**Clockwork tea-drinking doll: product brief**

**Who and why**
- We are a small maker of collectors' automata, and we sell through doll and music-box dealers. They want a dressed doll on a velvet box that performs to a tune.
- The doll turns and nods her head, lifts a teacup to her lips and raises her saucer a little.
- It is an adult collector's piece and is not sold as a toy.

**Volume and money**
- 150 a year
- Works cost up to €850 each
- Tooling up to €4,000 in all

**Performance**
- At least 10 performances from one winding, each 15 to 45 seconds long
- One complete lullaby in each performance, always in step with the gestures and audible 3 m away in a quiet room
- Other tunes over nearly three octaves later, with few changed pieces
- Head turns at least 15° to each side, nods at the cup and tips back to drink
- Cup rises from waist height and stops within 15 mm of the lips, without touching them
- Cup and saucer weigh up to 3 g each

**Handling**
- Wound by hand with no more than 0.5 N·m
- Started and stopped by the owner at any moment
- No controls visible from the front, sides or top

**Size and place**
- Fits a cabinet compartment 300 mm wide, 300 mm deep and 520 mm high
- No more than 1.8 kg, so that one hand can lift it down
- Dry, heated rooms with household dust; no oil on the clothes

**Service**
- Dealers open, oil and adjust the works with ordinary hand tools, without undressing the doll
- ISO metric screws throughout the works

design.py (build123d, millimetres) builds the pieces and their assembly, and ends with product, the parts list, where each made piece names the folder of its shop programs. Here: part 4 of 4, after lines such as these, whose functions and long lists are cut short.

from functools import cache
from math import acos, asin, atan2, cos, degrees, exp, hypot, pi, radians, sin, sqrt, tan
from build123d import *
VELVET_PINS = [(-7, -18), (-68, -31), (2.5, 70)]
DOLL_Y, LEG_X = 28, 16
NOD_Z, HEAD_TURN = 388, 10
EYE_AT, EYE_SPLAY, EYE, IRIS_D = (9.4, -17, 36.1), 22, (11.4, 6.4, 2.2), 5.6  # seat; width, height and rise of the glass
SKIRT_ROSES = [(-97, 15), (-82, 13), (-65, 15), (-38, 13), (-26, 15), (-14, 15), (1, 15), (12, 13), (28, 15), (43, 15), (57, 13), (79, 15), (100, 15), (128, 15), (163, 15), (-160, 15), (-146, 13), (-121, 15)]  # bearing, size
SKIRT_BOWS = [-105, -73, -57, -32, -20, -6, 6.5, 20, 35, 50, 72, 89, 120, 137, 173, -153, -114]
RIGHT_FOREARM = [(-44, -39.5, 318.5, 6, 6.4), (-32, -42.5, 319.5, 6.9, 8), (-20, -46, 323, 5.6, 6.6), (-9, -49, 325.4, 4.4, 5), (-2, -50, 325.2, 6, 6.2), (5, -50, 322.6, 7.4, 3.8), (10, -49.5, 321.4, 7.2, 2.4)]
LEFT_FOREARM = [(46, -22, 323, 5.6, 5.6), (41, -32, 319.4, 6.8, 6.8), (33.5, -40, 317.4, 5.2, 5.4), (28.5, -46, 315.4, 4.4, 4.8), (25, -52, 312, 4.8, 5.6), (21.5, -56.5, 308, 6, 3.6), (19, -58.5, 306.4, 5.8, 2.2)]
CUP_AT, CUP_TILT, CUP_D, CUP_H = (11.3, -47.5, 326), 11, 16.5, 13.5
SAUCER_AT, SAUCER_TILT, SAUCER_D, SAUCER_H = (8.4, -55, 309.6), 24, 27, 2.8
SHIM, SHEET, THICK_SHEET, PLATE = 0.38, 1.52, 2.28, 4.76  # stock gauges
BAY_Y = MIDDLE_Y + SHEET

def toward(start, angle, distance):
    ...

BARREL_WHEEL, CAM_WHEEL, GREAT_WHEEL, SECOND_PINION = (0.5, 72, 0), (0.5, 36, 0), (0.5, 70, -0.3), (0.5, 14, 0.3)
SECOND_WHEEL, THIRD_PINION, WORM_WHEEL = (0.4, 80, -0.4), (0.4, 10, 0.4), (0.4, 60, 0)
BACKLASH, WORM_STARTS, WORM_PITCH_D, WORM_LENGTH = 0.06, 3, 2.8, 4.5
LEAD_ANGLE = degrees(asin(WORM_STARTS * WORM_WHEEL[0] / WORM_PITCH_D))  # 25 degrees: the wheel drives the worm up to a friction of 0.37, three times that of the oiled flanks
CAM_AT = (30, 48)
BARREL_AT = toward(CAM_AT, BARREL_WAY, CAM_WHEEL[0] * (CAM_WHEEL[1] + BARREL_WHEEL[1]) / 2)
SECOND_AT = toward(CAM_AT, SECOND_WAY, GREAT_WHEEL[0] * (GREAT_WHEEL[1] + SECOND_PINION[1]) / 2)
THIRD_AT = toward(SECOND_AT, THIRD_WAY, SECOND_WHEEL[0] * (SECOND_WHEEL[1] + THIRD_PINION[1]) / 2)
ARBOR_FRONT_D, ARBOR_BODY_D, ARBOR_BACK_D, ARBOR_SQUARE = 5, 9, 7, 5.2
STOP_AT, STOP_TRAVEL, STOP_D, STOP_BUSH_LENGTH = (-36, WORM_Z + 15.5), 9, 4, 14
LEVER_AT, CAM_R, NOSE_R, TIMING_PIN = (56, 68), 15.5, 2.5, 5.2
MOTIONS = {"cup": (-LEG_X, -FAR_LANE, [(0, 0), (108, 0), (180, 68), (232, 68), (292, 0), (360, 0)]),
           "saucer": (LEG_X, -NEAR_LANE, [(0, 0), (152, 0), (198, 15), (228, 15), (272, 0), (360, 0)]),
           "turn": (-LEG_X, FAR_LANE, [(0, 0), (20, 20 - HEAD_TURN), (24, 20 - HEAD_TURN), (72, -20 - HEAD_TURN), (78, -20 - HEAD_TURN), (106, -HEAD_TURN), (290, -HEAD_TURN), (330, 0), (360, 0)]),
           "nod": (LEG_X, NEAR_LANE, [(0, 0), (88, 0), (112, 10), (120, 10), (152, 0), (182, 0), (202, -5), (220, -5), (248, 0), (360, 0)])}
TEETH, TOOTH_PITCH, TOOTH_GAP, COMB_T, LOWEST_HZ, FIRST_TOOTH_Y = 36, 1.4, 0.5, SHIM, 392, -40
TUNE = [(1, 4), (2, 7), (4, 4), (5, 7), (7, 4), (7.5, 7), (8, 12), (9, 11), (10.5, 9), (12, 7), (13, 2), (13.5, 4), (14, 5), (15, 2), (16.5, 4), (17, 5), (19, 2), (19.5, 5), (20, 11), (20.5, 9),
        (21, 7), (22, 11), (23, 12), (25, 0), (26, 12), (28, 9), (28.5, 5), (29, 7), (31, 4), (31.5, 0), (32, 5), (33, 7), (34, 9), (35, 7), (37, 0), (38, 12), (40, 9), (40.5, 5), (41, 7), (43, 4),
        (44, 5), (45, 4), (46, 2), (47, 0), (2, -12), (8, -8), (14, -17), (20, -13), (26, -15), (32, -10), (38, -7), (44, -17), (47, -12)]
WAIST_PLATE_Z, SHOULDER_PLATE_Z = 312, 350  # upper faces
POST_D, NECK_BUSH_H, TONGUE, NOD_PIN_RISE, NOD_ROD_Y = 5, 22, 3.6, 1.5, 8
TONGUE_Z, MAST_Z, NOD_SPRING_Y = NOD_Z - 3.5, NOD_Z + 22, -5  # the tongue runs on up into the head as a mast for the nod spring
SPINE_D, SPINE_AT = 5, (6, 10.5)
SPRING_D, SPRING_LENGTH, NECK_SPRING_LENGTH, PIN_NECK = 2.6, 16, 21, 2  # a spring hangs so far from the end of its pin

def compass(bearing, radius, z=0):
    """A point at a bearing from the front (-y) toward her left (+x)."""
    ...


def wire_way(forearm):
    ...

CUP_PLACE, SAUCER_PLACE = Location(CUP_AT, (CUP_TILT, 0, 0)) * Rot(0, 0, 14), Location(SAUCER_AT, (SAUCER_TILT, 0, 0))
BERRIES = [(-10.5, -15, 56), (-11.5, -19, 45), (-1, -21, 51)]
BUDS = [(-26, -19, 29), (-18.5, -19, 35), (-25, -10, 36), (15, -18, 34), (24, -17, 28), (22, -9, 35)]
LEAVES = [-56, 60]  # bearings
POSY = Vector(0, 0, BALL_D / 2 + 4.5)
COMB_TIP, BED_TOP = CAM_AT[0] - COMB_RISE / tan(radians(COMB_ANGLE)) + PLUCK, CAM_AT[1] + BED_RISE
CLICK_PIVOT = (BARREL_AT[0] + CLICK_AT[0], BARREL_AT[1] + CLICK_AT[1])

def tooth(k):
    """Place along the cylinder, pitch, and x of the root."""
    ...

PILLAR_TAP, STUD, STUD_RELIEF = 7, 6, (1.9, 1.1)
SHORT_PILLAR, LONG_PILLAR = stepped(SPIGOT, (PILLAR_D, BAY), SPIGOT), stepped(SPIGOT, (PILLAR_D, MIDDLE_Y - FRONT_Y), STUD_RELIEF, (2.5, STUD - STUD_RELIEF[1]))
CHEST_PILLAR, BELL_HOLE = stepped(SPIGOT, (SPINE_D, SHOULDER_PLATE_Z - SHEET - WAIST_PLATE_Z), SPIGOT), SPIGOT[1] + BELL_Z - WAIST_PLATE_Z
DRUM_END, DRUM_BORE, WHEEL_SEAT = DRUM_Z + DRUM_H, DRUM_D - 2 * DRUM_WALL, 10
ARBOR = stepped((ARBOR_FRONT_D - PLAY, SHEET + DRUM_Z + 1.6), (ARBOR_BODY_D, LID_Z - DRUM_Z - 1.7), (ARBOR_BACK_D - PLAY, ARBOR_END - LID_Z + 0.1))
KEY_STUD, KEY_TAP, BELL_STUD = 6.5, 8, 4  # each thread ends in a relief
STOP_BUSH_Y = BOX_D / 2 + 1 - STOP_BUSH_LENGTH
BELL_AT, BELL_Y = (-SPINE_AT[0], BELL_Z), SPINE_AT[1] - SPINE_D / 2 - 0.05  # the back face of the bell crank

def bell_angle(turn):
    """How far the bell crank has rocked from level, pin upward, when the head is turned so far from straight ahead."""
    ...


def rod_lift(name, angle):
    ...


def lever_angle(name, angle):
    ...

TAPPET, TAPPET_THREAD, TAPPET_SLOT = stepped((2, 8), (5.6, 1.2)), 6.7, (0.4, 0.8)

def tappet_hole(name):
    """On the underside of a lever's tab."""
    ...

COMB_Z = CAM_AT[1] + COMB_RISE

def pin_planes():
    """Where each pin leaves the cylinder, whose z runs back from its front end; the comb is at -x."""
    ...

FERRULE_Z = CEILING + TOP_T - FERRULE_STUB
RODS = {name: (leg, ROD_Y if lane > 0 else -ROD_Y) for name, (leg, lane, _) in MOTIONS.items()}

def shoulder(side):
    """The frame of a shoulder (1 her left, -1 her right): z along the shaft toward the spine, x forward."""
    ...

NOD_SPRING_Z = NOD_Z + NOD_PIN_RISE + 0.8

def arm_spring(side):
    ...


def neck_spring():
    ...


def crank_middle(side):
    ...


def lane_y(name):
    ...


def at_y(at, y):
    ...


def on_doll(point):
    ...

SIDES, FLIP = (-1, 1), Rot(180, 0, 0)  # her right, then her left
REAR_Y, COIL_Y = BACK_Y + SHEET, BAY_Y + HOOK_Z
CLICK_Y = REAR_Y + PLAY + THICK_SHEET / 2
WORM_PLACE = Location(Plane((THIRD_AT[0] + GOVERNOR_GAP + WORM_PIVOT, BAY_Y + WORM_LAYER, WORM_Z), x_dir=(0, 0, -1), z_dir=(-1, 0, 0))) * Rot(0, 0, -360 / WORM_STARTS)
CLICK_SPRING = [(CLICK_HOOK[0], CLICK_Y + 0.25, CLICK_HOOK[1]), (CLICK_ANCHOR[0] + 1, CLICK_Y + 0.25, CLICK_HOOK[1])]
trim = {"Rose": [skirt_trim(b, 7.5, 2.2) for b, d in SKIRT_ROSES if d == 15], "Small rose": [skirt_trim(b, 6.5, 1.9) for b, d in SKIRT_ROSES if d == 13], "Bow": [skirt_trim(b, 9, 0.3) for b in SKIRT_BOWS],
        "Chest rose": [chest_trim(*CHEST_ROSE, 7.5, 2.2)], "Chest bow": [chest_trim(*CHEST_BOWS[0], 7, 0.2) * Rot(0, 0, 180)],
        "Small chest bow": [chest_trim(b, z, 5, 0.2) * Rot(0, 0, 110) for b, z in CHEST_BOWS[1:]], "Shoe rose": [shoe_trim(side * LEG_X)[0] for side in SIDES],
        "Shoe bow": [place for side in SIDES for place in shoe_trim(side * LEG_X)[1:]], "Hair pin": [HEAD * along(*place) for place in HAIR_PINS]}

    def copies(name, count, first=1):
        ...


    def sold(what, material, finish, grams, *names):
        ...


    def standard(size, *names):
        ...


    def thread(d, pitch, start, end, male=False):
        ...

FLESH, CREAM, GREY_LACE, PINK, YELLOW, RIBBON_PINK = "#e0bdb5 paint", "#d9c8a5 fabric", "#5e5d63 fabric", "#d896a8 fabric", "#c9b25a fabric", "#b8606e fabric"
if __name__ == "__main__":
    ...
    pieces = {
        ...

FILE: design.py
        **sold("cotton cord 0.7 mm", "fabric", "#8d8b90 fabric", 0.05, "Drawstring"),
        **sold("ribbon rose 15 mm", "fabric", PINK, 0.2, "Rose", "Chest rose"),
        **sold("ribbon rose 13 mm", "fabric", PINK, 0.15, "Small rose", "Shoe rose"),
        **sold("ribbon bow 18 mm", "fabric", YELLOW, 0.1, "Bow", "Chest bow"),
        **sold("ribbon bow 11 mm", "fabric", YELLOW, 0.05, "Small chest bow", "Shoe bow"),
        **sold("glass bauble 60 mm", "glass", "#e09a62 paint", 16, "Ball"),
        **sold("silk leaf 45 mm", "fabric", "#77704a fabric", 0.3, "Leaf"),
        **sold("florist's berry 11 mm", "foam", "#dc9f80 paint", 0.2, "Berry"),
        **sold("florist's bud 7 mm", "foam", "#979a88 paint", 0.1, "Bud"),
        **sold("florist's pick of flocked seed heads", "felt", "#4f4322 fabric", 3, "Posy"),
        **sold("satin ribbon 5 mm", "fabric", RIBBON_PINK, 0.3, "Front ribbon", "Back ribbon"),
        **standard("WOOD 2.5x12", "Cover screw", "Torso screw"),
        **standard("ISO7045 M2.5x6", "Front plate screw", "Pillar screw", "Middle plate screw", "Back plate screw", "Guide screw", "Waist screw", "Chest screw", "Shoulder screw"),
        **standard("ISO7045 M2.5x5", "Governor screw"), **standard("ISO7045 M2.5x16", "Hip screw"), **standard("ISO7045 M2x5", "Block screw"), **standard("ISO7045 M3x6", "Motor screw"),
        **standard("ISO4026 M2.5x3", "Set screw"), **standard("ISO4026 M2.5x6", "End screw"), **standard("ISO4026 M3x5", "Hub screw"), **standard("ISO4026 M2x3", "Crank screw"),
        **standard("ISO4032 M2", "Lock nut"), **standard("ISO4032 M2.5", "End nut"), **standard("ISO4035 M8", "Leg nut"), **standard("ISO7089 M8", "Leg washer"),
        **standard("ISO7045 M2.5x10", "Comb screw"), **standard("ISO2338 2.5x4", "Governor pin", "Comb pin"), **standard("ISO2338 1.5x16", "Nod pin"), **standard("ISO2338 1.5x12", "Plug pin"),
        **sold("DIN 1469 grooved pin with neck 2 x 6", "mild steel S235", "zinc steel", 0.13, "Click spring pin"), **sold("DIN 1469 grooved pin with neck 2 x 8", "mild steel S235", "zinc steel", 0.18, "Mast pin"),
        **sold("DIN 1469 grooved pin with neck 2 x 10", "mild steel S235", "zinc steel", 0.23, "Crank pin"), **sold("DIN 1469 grooved pin with neck 2 x 18", "mild steel S235", "zinc steel", 0.43, "Neck pin"),
        **sold("ISO 8740 grooved pin 2 x 24", "mild steel S235", "zinc steel", 0.59, "Timing pin"), **sold("ISO 8745 grooved pin 2 x 8", "mild steel S235", "zinc steel", 0.2, "Bell pin"),
        **sold("round-head brass nail 1 x 6", "brass C260", "brass", 0.07, "Velvet pin"),
        **standard("DIN6799 3.2", "Stop clip"), **standard("DIN6799 2.3", "Neck clip"), **standard("ORING 2.5x1", "Stop ring"),
    }
    pieces["Mainspring"]["flexible"] = pieces["Click rivet"]["set"] = pieces["Barrel hook"]["set"] = True
    for name, threads in {
        "Long pillar": [thread(2.5, 0.45, (0, 0, LONG_PILLAR[-1][1] - STUD + STUD_RELIEF[1]), (0, 0, LONG_PILLAR[-1][1]), True)],
        "Short pillar": [thread(2.5, 0.45, (0, 0, 0), (0, 0, PILLAR_TAP))],
        "Key stem": [thread(4, 0.7, (0, 0, 0), (0, 0, KEY_STUD - 1.5), True)],
        "Arbor": [thread(4, 0.7, (0, 0, ARBOR[-1][1]), (0, 0, ARBOR[-1][1] - KEY_TAP))],
        "Bell screw": [thread(2, 0.4, (0, 0, 0), (0, 0, BELL_STUD - 1.2), True)],
        "Chest pillar": [thread(2, 0.4, (0, -SPINE_D / 2, BELL_HOLE), (0, SPINE_D / 2, BELL_HOLE))],
        "Tappet": [thread(2, 0.4, (0, 0, 0), (0, 0, TAPPET_THREAD), True)],
        **{f"{name.title()} lever": [thread(2, 0.4, tappet_hole(name), tappet_hole(name) + Vector(0, SHEET, 0))] for name in MOTIONS},
    }.items():
        pieces[name]["threads"] = threads

    def put(names, way=None, travel=30):
        return {"put": names if isinstance(names, list) else [names], **({"from": list(way), "travel": travel} if way else {})}

    def sewn(*names):
        return [{"put": name if isinstance(name, list) else [name], "in_place": "sewn"} for name in names]

    def set_on(name):
        return [put(f"{name}-{k}", Plane(place).z_dir, 18) for k, place in enumerate(trim[name], 1)]

    def group(name, way, travel, *steps):
        return [{"group": name, "steps": list(steps)}, put("@" + name, way, travel)]

    def hinge(name, moves, at, axis, on="frame", **more):
        return {"name": name, "type": "hinge", "on": on, "moves": moves, "at": list(at), "axis": list(axis), **more}

    def extremes(name, measure=lambda name, angle: angle):
        values = [measure(name, angle) for _, angle in MOTIONS[name][2]]
        return [round(min(values), 2), round(max(values), 2)]

    def joined(kind, host, *guests):
        return [[guest, host, kind] for guest in guests]

    ABOVE, BELOW, FRONT, BEHIND, HER_LEFT, HER_RIGHT = (0, 0, 1), (0, 0, -1), (0, -1, 0), (0, 1, 0), (1, 0, 0), (-1, 0, 0)
    ARMS = {"cup": (-1, "Right", 1), "saucer": (1, "Left", 2)}  # side, its name, number of its copies
    ROD_NAMES = {"cup": "Arm rod-1", "saucer": "Arm rod-2", "turn": "Turn rod-1", "nod": "Nod rod-1"}
    LEVERS = {name: [f"{name.title()} lever-1", f"Lever hub-{k}", f"Tappet-{k}", f"Lock nut-{k}"] for k, name in enumerate(MOTIONS, 1)}

    PINS, BIG_ROSES = copies("Music pin", len(TUNE)), sum(d == 15 for _, d in SKIRT_ROSES)
    SKIRT_TRIM = copies("Rose", BIG_ROSES) + copies("Small rose", len(SKIRT_ROSES) - BIG_ROSES) + copies("Bow", len(SKIRT_BOWS))
    CHEST_TRIM, SHOE_TRIM = ["Chest rose-1", "Chest bow-1", "Small chest bow-1", "Small chest bow-3"], [[f"Shoe rose-{k}", *copies("Shoe bow", 3, 3 * k - 2)] for k in (1, 2)]
    FLOWERS = copies("Berry", len(BERRIES)) + copies("Bud", len(BUDS))

    bodies = {
        "frame": ["Box top-1"],
        "key": ["Arbor-1", "Arbor hook-1", "Ratchet-1", "Key stem-1", "Key bow-1"],
        "click": ["Click-1"],
        "barrel": ["Barrel-1", "Barrel hook-1", "Barrel lid-1", "Barrel wheel-1", "Mainspring-1"],  # the spring's inner end goes with the key
        "camshaft": ["Camshaft-1", "Cam wheel-1", "Great wheel-1", "Set screw-1", "Cam hub-1", "Hub screw-1", "Timing pin-1", *(f"{name.title()} cam-1" for name in MOTIONS), "Cylinder-1",
                     *copies("Cylinder end", 2), "Set screw-3", *PINS],
        "second wheel": ["Second arbor-1", "Second wheel-1"],
        "third wheel": ["Third arbor-1", "Worm wheel-1"],
        "governor": ["Worm-1", "Vane-1"],
        "stop": ["Stop rod-1", "Stop clip-1", "Stop ring-1"],
        **{f"{name} lever": LEVERS[name] for name in MOTIONS},
        **{f"{name} rod": [ROD_NAMES[name]] for name in MOTIONS},
        **{f"{name} arm": [f"Shoulder shaft-{k}", f"Crank-{k}", f"Crank screw-{k}", f"Crank pin-{k}", f"{hand_} arm wire-1", f"{hand_} forearm-1", f"{hand_} sleeve-1", f"{hand_} cuff-1", f"{name.title()}-1"]
           for name, (_, hand_, k) in ARMS.items()},
        "bell crank": ["Bell crank-1", "Bell pin-1"],
        "neck": ["Neck post-1", "Neck clip-1", "Neck pin-1", "Mast pin-1"],
        "head": ["Neck plug-1", "Neck mount-1", "Nod pin-1", "Plug pin-1", "Head-1", "Pate-1", "Wig-1", *copies("Eye", 2), *copies("Earring", 2), *copies("Hair pin", 2)],
    }
    bodies["cup arm"].append("Drawstring-1")

    joints = [
        hinge("winding", "key", at_y(BARREL_AT, BAY_Y), FRONT),  # one way only, and only until the spring is tight
        hinge("click", "click", at_y(CLICK_PIVOT, CLICK_Y), FRONT, range=[-10, 0]),
        hinge("barrel", "barrel", at_y(BARREL_AT, BAY_Y), FRONT),
        hinge("camshaft", "camshaft", at_y(CAM_AT, BAY_Y), BEHIND),
        hinge("second wheel", "second wheel", at_y(SECOND_AT, BAY_Y), FRONT),
        hinge("third wheel", "third wheel", at_y(THIRD_AT, BAY_Y), BEHIND),
        hinge("governor", "governor", WORM_PLACE.position, HER_RIGHT),
        {"name": "stop", "type": "slide", "on": "frame", "moves": "stop", "at": at_y(STOP_AT, STOP_BUSH_Y), "axis": FRONT, "range": [0, STOP_TRAVEL], "holds_by": ["Stop ring-1", "Stop bush-1"]},
        *[hinge(f"{name} lever", f"{name} lever", at_y(LEVER_AT, lane_y(name)), BEHIND, range=extremes(name, lever_angle)) for name in MOTIONS],
        *[{"name": f"{name} rod", "type": "slide", "on": "frame", "moves": f"{name} rod", "at": on_doll((*RODS[name], FERRULE_Z)), "axis": ABOVE, "range": extremes(name, rod_lift)} for name in MOTIONS],
        *[hinge(f"{name} shoulder", f"{name} arm", on_doll(shoulder(side).origin), shoulder(side).z_dir * side, range=extremes(name)) for name, (side, _, _) in ARMS.items()],
        hinge("bell crank", "bell crank", at_y(BELL_AT, DOLL_Y + BELL_Y), BEHIND, range=extremes("turn", lambda _, angle: bell_angle(HEAD_TURN + angle) - bell_angle(HEAD_TURN))),
        hinge("head turn", "neck", on_doll((0, 0, WAIST_PLATE_Z)), ABOVE, range=extremes("turn")),
        hinge("head nod", "head", on_doll((0, 0, NOD_Z + NOD_PIN_RISE)), compass(HEAD_TURN + 90, 1), on="neck", range=extremes("nod")),
    ]

    def follower(joint, piece, against, toward=-1):
        return {"joint": joint, "between": [piece, against], "toward": toward}

    def gearing(follows, drive, ratio, wheel, driver):
        return {"follows": follows, "drive": drive, "ratio": ratio, "between": [wheel, driver]}

    def spring(copy, body, ends, anchor="frame"):
        return {"copy": copy, "from": [body, list(ends[0])], "to": [anchor, list(ends[1])]}

    joins = [
        *joined("glue", "Box top-1", "Front wall-1", "Back wall-1", *copies("Side wall", 2), "Velvet-1", *copies("Motor nut", 4)),
        *[[wall_, side_wall_, "glue"] for wall_ in ("Front wall-1", "Back wall-1") for side_wall_ in copies("Side wall", 2)],
        *joined("glue", "Side wall-2", *copies("Screw block", 2)), *joined("glue", "Side wall-1", *copies("Screw block", 2, 3)), ["Stop bush-1", "Back wall-1", "glue"],
        *joined("glue", "Back wall-1", *copies("Box cheek", 2)), *joined("glue", "Box hood-1", *copies("Box cheek", 2)),
        ["Barrel wheel-1", "Barrel-1", "solder"], ["Barrel lid-1", "Barrel-1", "press"], ["Key bow-1", "Key stem-1", "solder"], ["Click spring pin-1", "Back plate-1", "press"], *joined("stake", "Back plate-1", *copies("Click rivet", 2)),
        ["Great wheel-1", "Cam wheel-1", "solder"], ["Second wheel-1", "Second arbor-1", "press"], ["Worm wheel-1", "Third arbor-1", "press"],
        ["Governor bush-1", "Governor bracket-1", "glue"], ["Vane-1", "Worm-1", "glue"], *joined("press", "Governor bracket-1", *copies("Governor pin", 2)), ["Stop clip-1", "Stop rod-1", "snap"],
        ["Barrel hook-1", "Barrel-1", "stake"], ["Arbor hook-1", "Arbor-1", "press"],
        *[join for clamp in copies("Comb clamp", 2) for join in (["Comb-1", clamp, "solder"], *joined("press", clamp, *copies("Comb pin", 2)))],  # soft solder, which leaves the temper
        ["Timing pin-1", "Cam hub-1", "press"], *joined("solder", "Cam hub-1", *(f"{name.title()} cam-1" for name in MOTIONS)), *[[*LEVERS[name][:2], "solder"] for name in MOTIONS],
        *joined("glue", "Cylinder-1", *copies("Cylinder end", 2), *PINS),
        *[join for k in (1, 2) for join in ([f"Leg tube-{k}", f"Ferrule-{k}", "solder"], *joined("glue", f"Leg tube-{k}", "Hip block-1", f"Shoe-{k}", f"Leg-{k}"), [f"Drawers leg-{k}", f"Leg-{k}", "glue"],
                                            [f"Drawers frill-{k}", f"Drawers leg-{k}", "sew"], *joined("glue", f"Shoe-{k}", *SHOE_TRIM[k - 1]))],
        *[join for name, (_, hand_, k) in ARMS.items() for join in ([f"Crank pin-{k}", f"Crank-{k}", "press"], [f"{hand_} arm wire-1", f"Shoulder shaft-{k}", "solder"],
                                                                   *joined("glue", f"{hand_} forearm-1", f"{hand_} arm wire-1", f"{name.title()}-1", f"{hand_} sleeve-1"),
                                                                   *joined("sew", f"{hand_} sleeve-1", "Blouse-1", f"{hand_} cuff-1"))],
        ["Bell pin-1", "Bell crank-1", "press"], ["Neck bush-1", "Shoulder plate-1", "solder"], ["Neck clip-1", "Neck post-1", "snap"],
        *joined("press", "Neck post-1", "Neck pin-1", "Mast pin-1"), *joined("press", "Neck plug-1", "Nod pin-1", "Plug pin-1"),
        ["Neck mount-1", "Neck plug-1", "glue"], *joined("glue", "Head-1", "Neck plug-1", "Pate-1", *copies("Eye", 2)), *joined("glue", "Wig-1", "Pate-1", *copies("Hair pin", 2)), *joined("linked", "Head-1", *copies("Earring", 2)),
        ["Chest-1", "Back-1", "glue"], *joined("glue", "Back-1", "Blouse-1", "Skirt-1"), *joined("sew", "Skirt-1", "Sash-1", "Hem lace-1", "Trim braid-1"), *joined("sew", "Trim braid-1", *SKIRT_TRIM),
        *joined("sew", "Blouse-1", "Sash-1", "Collar-1", "Chest braid-1", "Small chest bow-2"), *joined("sew", "Chest braid-1", *CHEST_TRIM), ["Drawstring-1", "Right cuff-1", "sew"],
        *joined("glue", "Ball-1", "Velvet-1", "Posy-1", *copies("Leaf", 2)), *joined("glue", "Posy-1", *FLOWERS),
        *[join for ribbon in ("Front ribbon-1", "Back ribbon-1") for join in ([ribbon, "Ball-1", "glue"], [ribbon, "Right sleeve-1", "sew"])],
    ]

    # Pivots, the worm and its point get clock oil as they go in; mainspring, cams and lever guide are greased
    motor = [
        put("Middle plate-1"), put("Camshaft-1", BEHIND, 125), put("Pivot rod-1", FRONT, 10), put("Middle plate screw-1", BEHIND, 10),
        *group("cams", FRONT, 100, put("Cam hub-1"), put("Saucer cam-1", FRONT, 10), put("Cup cam-1", FRONT, 10), put("Nod cam-1", BEHIND, 10), put("Turn cam-1", BEHIND, 10), put("Timing pin-1", FRONT)),
        put("Hub screw-1", HER_LEFT, 10),
        *[step for name in ("turn", "nod", "saucer", "cup") for step in (
            *group(f"{name} lever", FRONT, 100, put(LEVERS[name][0]), put(LEVERS[name][1], BEHIND if MOTIONS[name][1] > 0 else FRONT, 5), put(LEVERS[name][2], ABOVE, 10), put(LEVERS[name][3], BELOW, 10)),
            *([put("Lever spacer-1", FRONT, 100)] if name == "nod" else []))],
        put("Lever collar-1", FRONT, 70), put("Set screw-2", HER_LEFT, 5),
        *group("cylinder", FRONT, 70, put("Cylinder-1"), *(put(pin, seat.z_dir.rotate(Axis.X, -90), 3) for pin, seat in zip(PINS, pin_planes())),
               put("Cylinder end-1", FRONT, 10), put("Cylinder end-2", BEHIND, 10)),
        put("Set screw-3", HER_LEFT, 5),
        put("Comb bed-1", FRONT, 100), put(copies("Middle plate screw", 2, 2), BEHIND, 10), put("Lever guide-1", BELOW, 80), put(copies("Guide screw", 2), HER_RIGHT, 10),
        put(copies("Short pillar", 4), BEHIND), put(copies("Pillar screw", 2), FRONT, 10), put(copies("Long pillar", 2), FRONT, 10),
        *group("cam wheel", BEHIND, 30, put("Cam wheel-1"), put("Great wheel-1", FRONT, 5)), put("Set screw-1", HER_LEFT, 5),
        *group("governor", BEHIND, 30, put("Governor bracket-1"), put(copies("Governor pin", 2), FRONT, 5), put("Worm-1", HER_RIGHT), put("Governor bush-1", HER_RIGHT, 15), put("End screw-1", HER_LEFT, 8),
               put("End nut-1", HER_LEFT, 5), put("Vane-1", HER_RIGHT, 10)),
        put(copies("Governor screw", 2), FRONT, 10),
        {"group": "third wheel", "steps": [put("Third arbor-1"), put("Worm wheel-1", FRONT, 15)]},
        {**put("@third wheel", BEHIND, 30), "lead": round(pi * WORM_WHEEL[0] * WORM_WHEEL[1] / sin(radians(LEAD_ANGLE)), 1), "at": at_y(THIRD_AT, BAY_Y)},  # its slanted teeth screw into the worm
        *group("second wheel", BEHIND, 30, put("Second arbor-1"), put("Second wheel-1", BEHIND, 15)),
        *group("barrel", BEHIND, 30, put("Barrel-1"), put("Barrel wheel-1", FRONT, 10), put("Barrel hook-1", HER_RIGHT, 5),
               *group("arbor", BEHIND, 30, put("Arbor-1"), put("Arbor hook-1", HER_LEFT, 8)), {"put": ["Mainspring-1"], "in_place": "wound"}, put("Barrel lid-1", BEHIND, 10)),
        *group("back plate", BEHIND, 15, put("Back plate-1"), put(["Click-1", "Click spring pin-1"], BEHIND, 10), put("Ratchet-1", BEHIND, 10), put(copies("Click rivet", 2), BEHIND, 10),
               put("Return spring-1", BEHIND, 10)),
        put(copies("Back plate screw", 4), BEHIND, 10), put("Front plate-1", FRONT, 10), put(copies("Front plate screw", 5), FRONT, 10),
        *group("comb", ABOVE, 45, put("Comb clamp-2"), put(copies("Comb pin", 2), ABOVE, 5), put("Comb-1", ABOVE, 5), put("Comb clamp-1", ABOVE, 5)), put(copies("Comb screw", 3), ABOVE, 15),
    ]

    def arm(name):
        side, hand_, k = ARMS[name]
        return [*group(f"{name} crank", ABOVE, 15, put(f"Crank-{k}"), put(f"Crank pin-{k}", shoulder(side).z_dir, 12)),
                *group(f"{name} shaft", -shoulder(side).z_dir, 30, put(f"Shoulder shaft-{k}"), put(f"{hand_} arm wire-1", -shoulder(side).z_dir, 10)),
                put(f"Crank screw-{k}", -Plane(crank_middle(side)).x_dir, 5), put(f"Arm spring-{k}", ABOVE, 15)]

    order = [
        put("Box top-1"), put("Side wall-1", HER_RIGHT, 10), put("Side wall-2", HER_LEFT, 10), put("Front wall-1", FRONT, 10), put("Back wall-1", BEHIND, 10), put(copies("Screw block", 4), BELOW),
        put(copies("Motor nut", 4), ABOVE, 10), {"put": ["Velvet-1"], "in_place": "wound"},  # its flaps are folded round the box and glued
        put(copies("Velvet pin", len(VELVET_PINS)), ABOVE, 10),
        put(copies("Box cheek", 2), BEHIND, 10), put("Box hood-1", BEHIND, 10),
        *[step for k in (1, 2) for step in group(f"leg tube {k}", ABOVE, 20, put(f"Ferrule-{k}"), put(f"Leg tube-{k}", ABOVE, 10))],
        put(copies("Leg washer", 2), BELOW, 100), put(copies("Leg nut", 2), BELOW, 100),
        *group("motor", BELOW, 100, *motor), put(copies("Motor screw", 4), BELOW, 100),
        *group("key", BEHIND, 30, put("Key stem-1"), put("Key bow-1", BEHIND, 10)),
        put("Stop bush-1", BEHIND, 20), *group("stop", BEHIND, 30, put("Stop rod-1"), put("Stop ring-1", FRONT, 20)), put("Stop clip-1", HER_RIGHT, 10),
        put(copies("Shoe", 2), ABOVE, 180), put(copies("Leg", 2), ABOVE, 170), *sewn(copies("Drawers leg", 2), copies("Drawers frill", 2)),
        *group("hips", ABOVE, 20, put("Hip block-1"), put(copies("Spine pillar", 2), ABOVE, 10), put(copies("Hip screw", 2), BELOW, 25)),
        *group("waist", ABOVE, 10, put("Waist plate-1"), put(copies("Chest pillar", 2), ABOVE, 10), put(copies("Chest screw", 2), BELOW, 10)), put(copies("Waist screw", 2), ABOVE, 10),
        put("Turn rod-1", ABOVE, 290),
        *group("bell crank", ABOVE, 40, put("Bell crank-1"), put("Bell pin-1", FRONT, 10)), put("Bell screw-1", FRONT, 10),
        put("Neck post-1", ABOVE, 50), put("Neck pin-1", compass(HEAD_TURN, 1), 25), put("Neck clip-1", compass(HEAD_TURN - 90, 1), 8), put("Neck spring-1", ABOVE, 40),
        put("Nod rod-1", ABOVE, 290),
        *group("shoulders", ABOVE, 50, put("Shoulder plate-1"), put("Neck bush-1", ABOVE, 5), put(copies("Shoulder block", 2), ABOVE, 5), put(copies("Block screw", 4), BELOW, 10)),
        put(copies("Shoulder screw", 2), ABOVE, 10), put(copies("Arm rod", 2), ABOVE, 290), *arm("cup"), *arm("saucer"),
        put("Chest-1", FRONT, 15), put("Back-1", BEHIND, 30), put("Torso screw-1", FRONT, 15), put("Torso screw-2", BEHIND, 15),
        *group("neck plug", ABOVE, 30, put("Neck plug-1"), put("Neck mount-1", BELOW, 5), put("Plug pin-1", compass(HEAD_TURN + 90, 1), 20)), put("Nod pin-1", compass(HEAD_TURN + 90, 1), 20),
        put("Return spring-2", ABOVE, 25), put("Mast pin-1", compass(HEAD_TURN, 1), 10),
        *sewn("Skirt-1", "Hem lace-1", "Trim braid-1", "Blouse-1", "Chest braid-1", "Sash-1", "Collar-1"),  # each is laid round the body and closed down the back
        *[step for name in trim if name != "Hair pin" for step in set_on(name)],
        *group("right hand", wire_way(RIGHT_FOREARM), 15, put("Right forearm-1"), put("Cup-1", Plane(CUP_PLACE).z_dir, 15)),
        *group("left hand", wire_way(LEFT_FOREARM), 15, put("Left forearm-1"), put("Saucer-1", HER_RIGHT, 20)),
        *sewn(["Right sleeve-1", "Left sleeve-1"], ["Right cuff-1", "Left cuff-1"], "Drawstring-1"),  # the sleeves are closed along the seam under the arm
        *group("head", ABOVE, 45, put("Head-1"), *(put(f"Eye-{k}", compass(HEAD_TURN + side * EYE_SPLAY, 1), 10) for k, side in enumerate(SIDES, 1)), put(copies("Earring", 2), compass(HEAD_TURN, 1), 10),
               put("Pate-1", ABOVE, 10)),
        {"put": ["Wig-1"], "in_place": "opened"},  # its cap is stretched over the head
        *set_on("Hair pin"),
        *group("ornament", FRONT, 100, put("Ball-1"), *(put(f"Leaf-{k}", compass(b, 1, 0.8), 10) for k, b in enumerate(LEAVES, 1)), put("Posy-1", ABOVE, 10),
               *(put(name, Vector(end) - POSY, 8) for name, end in zip(FLOWERS, BERRIES + BUDS))),
        {"put": ["Front ribbon-1"], "in_place": "tied"}, {"put": ["Back ribbon-1"], "in_place": "tied"},
        put("Bottom cover-1", BELOW, 10), put(copies("Cover screw", 4), BELOW, 15),
    ]

    product = {
        "name": "Musical automaton doll with teacup",
        "yearly": 150,
        "pieces": pieces,
        "bodies": bodies,
        "joins": joins,
        "joints": joints,
        "stops": [{"joint": "stop", "at": 0, "between": ["Stop clip-1", "Stop bush-1"]}, {"joint": "stop", "at": STOP_TRAVEL, "between": ["Stop rod-1", "Stop bush-1"]}],
        "drives": [{"joint": "barrel", "by": ["Back plate-1", "Barrel-1"], "rated": 0.15, "peak": 0.36, "speed": 6.4, "brake": False}],
        "couples": [gearing("camshaft", "barrel", BARREL_WHEEL[1] / CAM_WHEEL[1], "Cam wheel-1", "Barrel wheel-1"),
                    gearing("second wheel", "camshaft", GREAT_WHEEL[1] / SECOND_PINION[1], "Second arbor-1", "Great wheel-1"),
                    gearing("third wheel", "second wheel", SECOND_WHEEL[1] / THIRD_PINION[1], "Third arbor-1", "Second wheel-1"),
                    gearing("governor", "third wheel", WORM_WHEEL[1] / WORM_STARTS, "Worm-1", "Worm wheel-1")],
        "followers": [follower("click", "Click-1", "Ratchet-1", 1),
                      *(follower(f"{name} lever", LEVERS[name][0], f"{name.title()} cam-1") for name in MOTIONS),
                      *(follower(f"{name} rod", ROD_NAMES[name], LEVERS[name][2]) for name in MOTIONS),
                      *(follower(f"{name} shoulder", f"Crank-{k}", ROD_NAMES[name]) for name, (_, _, k) in ARMS.items()),
                      follower("bell crank", "Bell pin-1", "Turn rod-1"), follower("head turn", "Neck pin-1", "Bell crank-1", 1), follower("head nod", "Neck mount-1", "Nod rod-1")],
        "springs": [{"copy": "Mainspring-1", "from": ["key", at_y(toward(BARREL_AT, 0, ARBOR_BODY_D / 2), COIL_Y)], "to": ["barrel", at_y(toward(BARREL_AT, 0, DRUM_BORE / 2), COIL_Y)]},
                    spring("Return spring-1", "click", CLICK_SPRING), spring("Neck spring-1", "neck", [on_doll(end) for end in neck_spring()]),
                    *(spring(f"Arm spring-{k}", f"{name} arm", [on_doll(end) for end in arm_spring(side)]) for name, (side, _, k) in ARMS.items()),
                    spring("Return spring-2", "head", [on_doll(compass(HEAD_TURN, -NOD_SPRING_Y, NOD_SPRING_Z + z)) for z in (0, SPRING_LENGTH)], "neck")],
        "slings": [["Right sleeve-1", "frame", "cup arm"], ["Left sleeve-1", "frame", "saucer arm"], ["Front ribbon-1", "frame", "cup arm"], ["Back ribbon-1", "frame", "cup arm"]],
        "plucks": [["Comb-1", name] for name in ["Cylinder-1", *PINS]],
        "teeth": [{"note_hz": round(hertz, 1), "root": [root, y, COMB_Z + COMB_T / 2], "tip": [COMB_TIP, y, COMB_Z + COMB_T / 2]} for y, hertz, root in map(tooth, range(TEETH))],
        "tools": [{"on": "Cup-1", "at": on_doll(CUP_AT), "payload_kg": 0.003}, {"on": "Saucer-1", "at": on_doll(SAUCER_AT), "payload_kg": 0.003}],
        "order": order,
        "show": [{"move": {"winding": 180}, "seconds": 0.6}, {"move": {"barrel": 180}, "seconds": 6, "steady": True}],
        "spec": {"grams": 1320},
    }
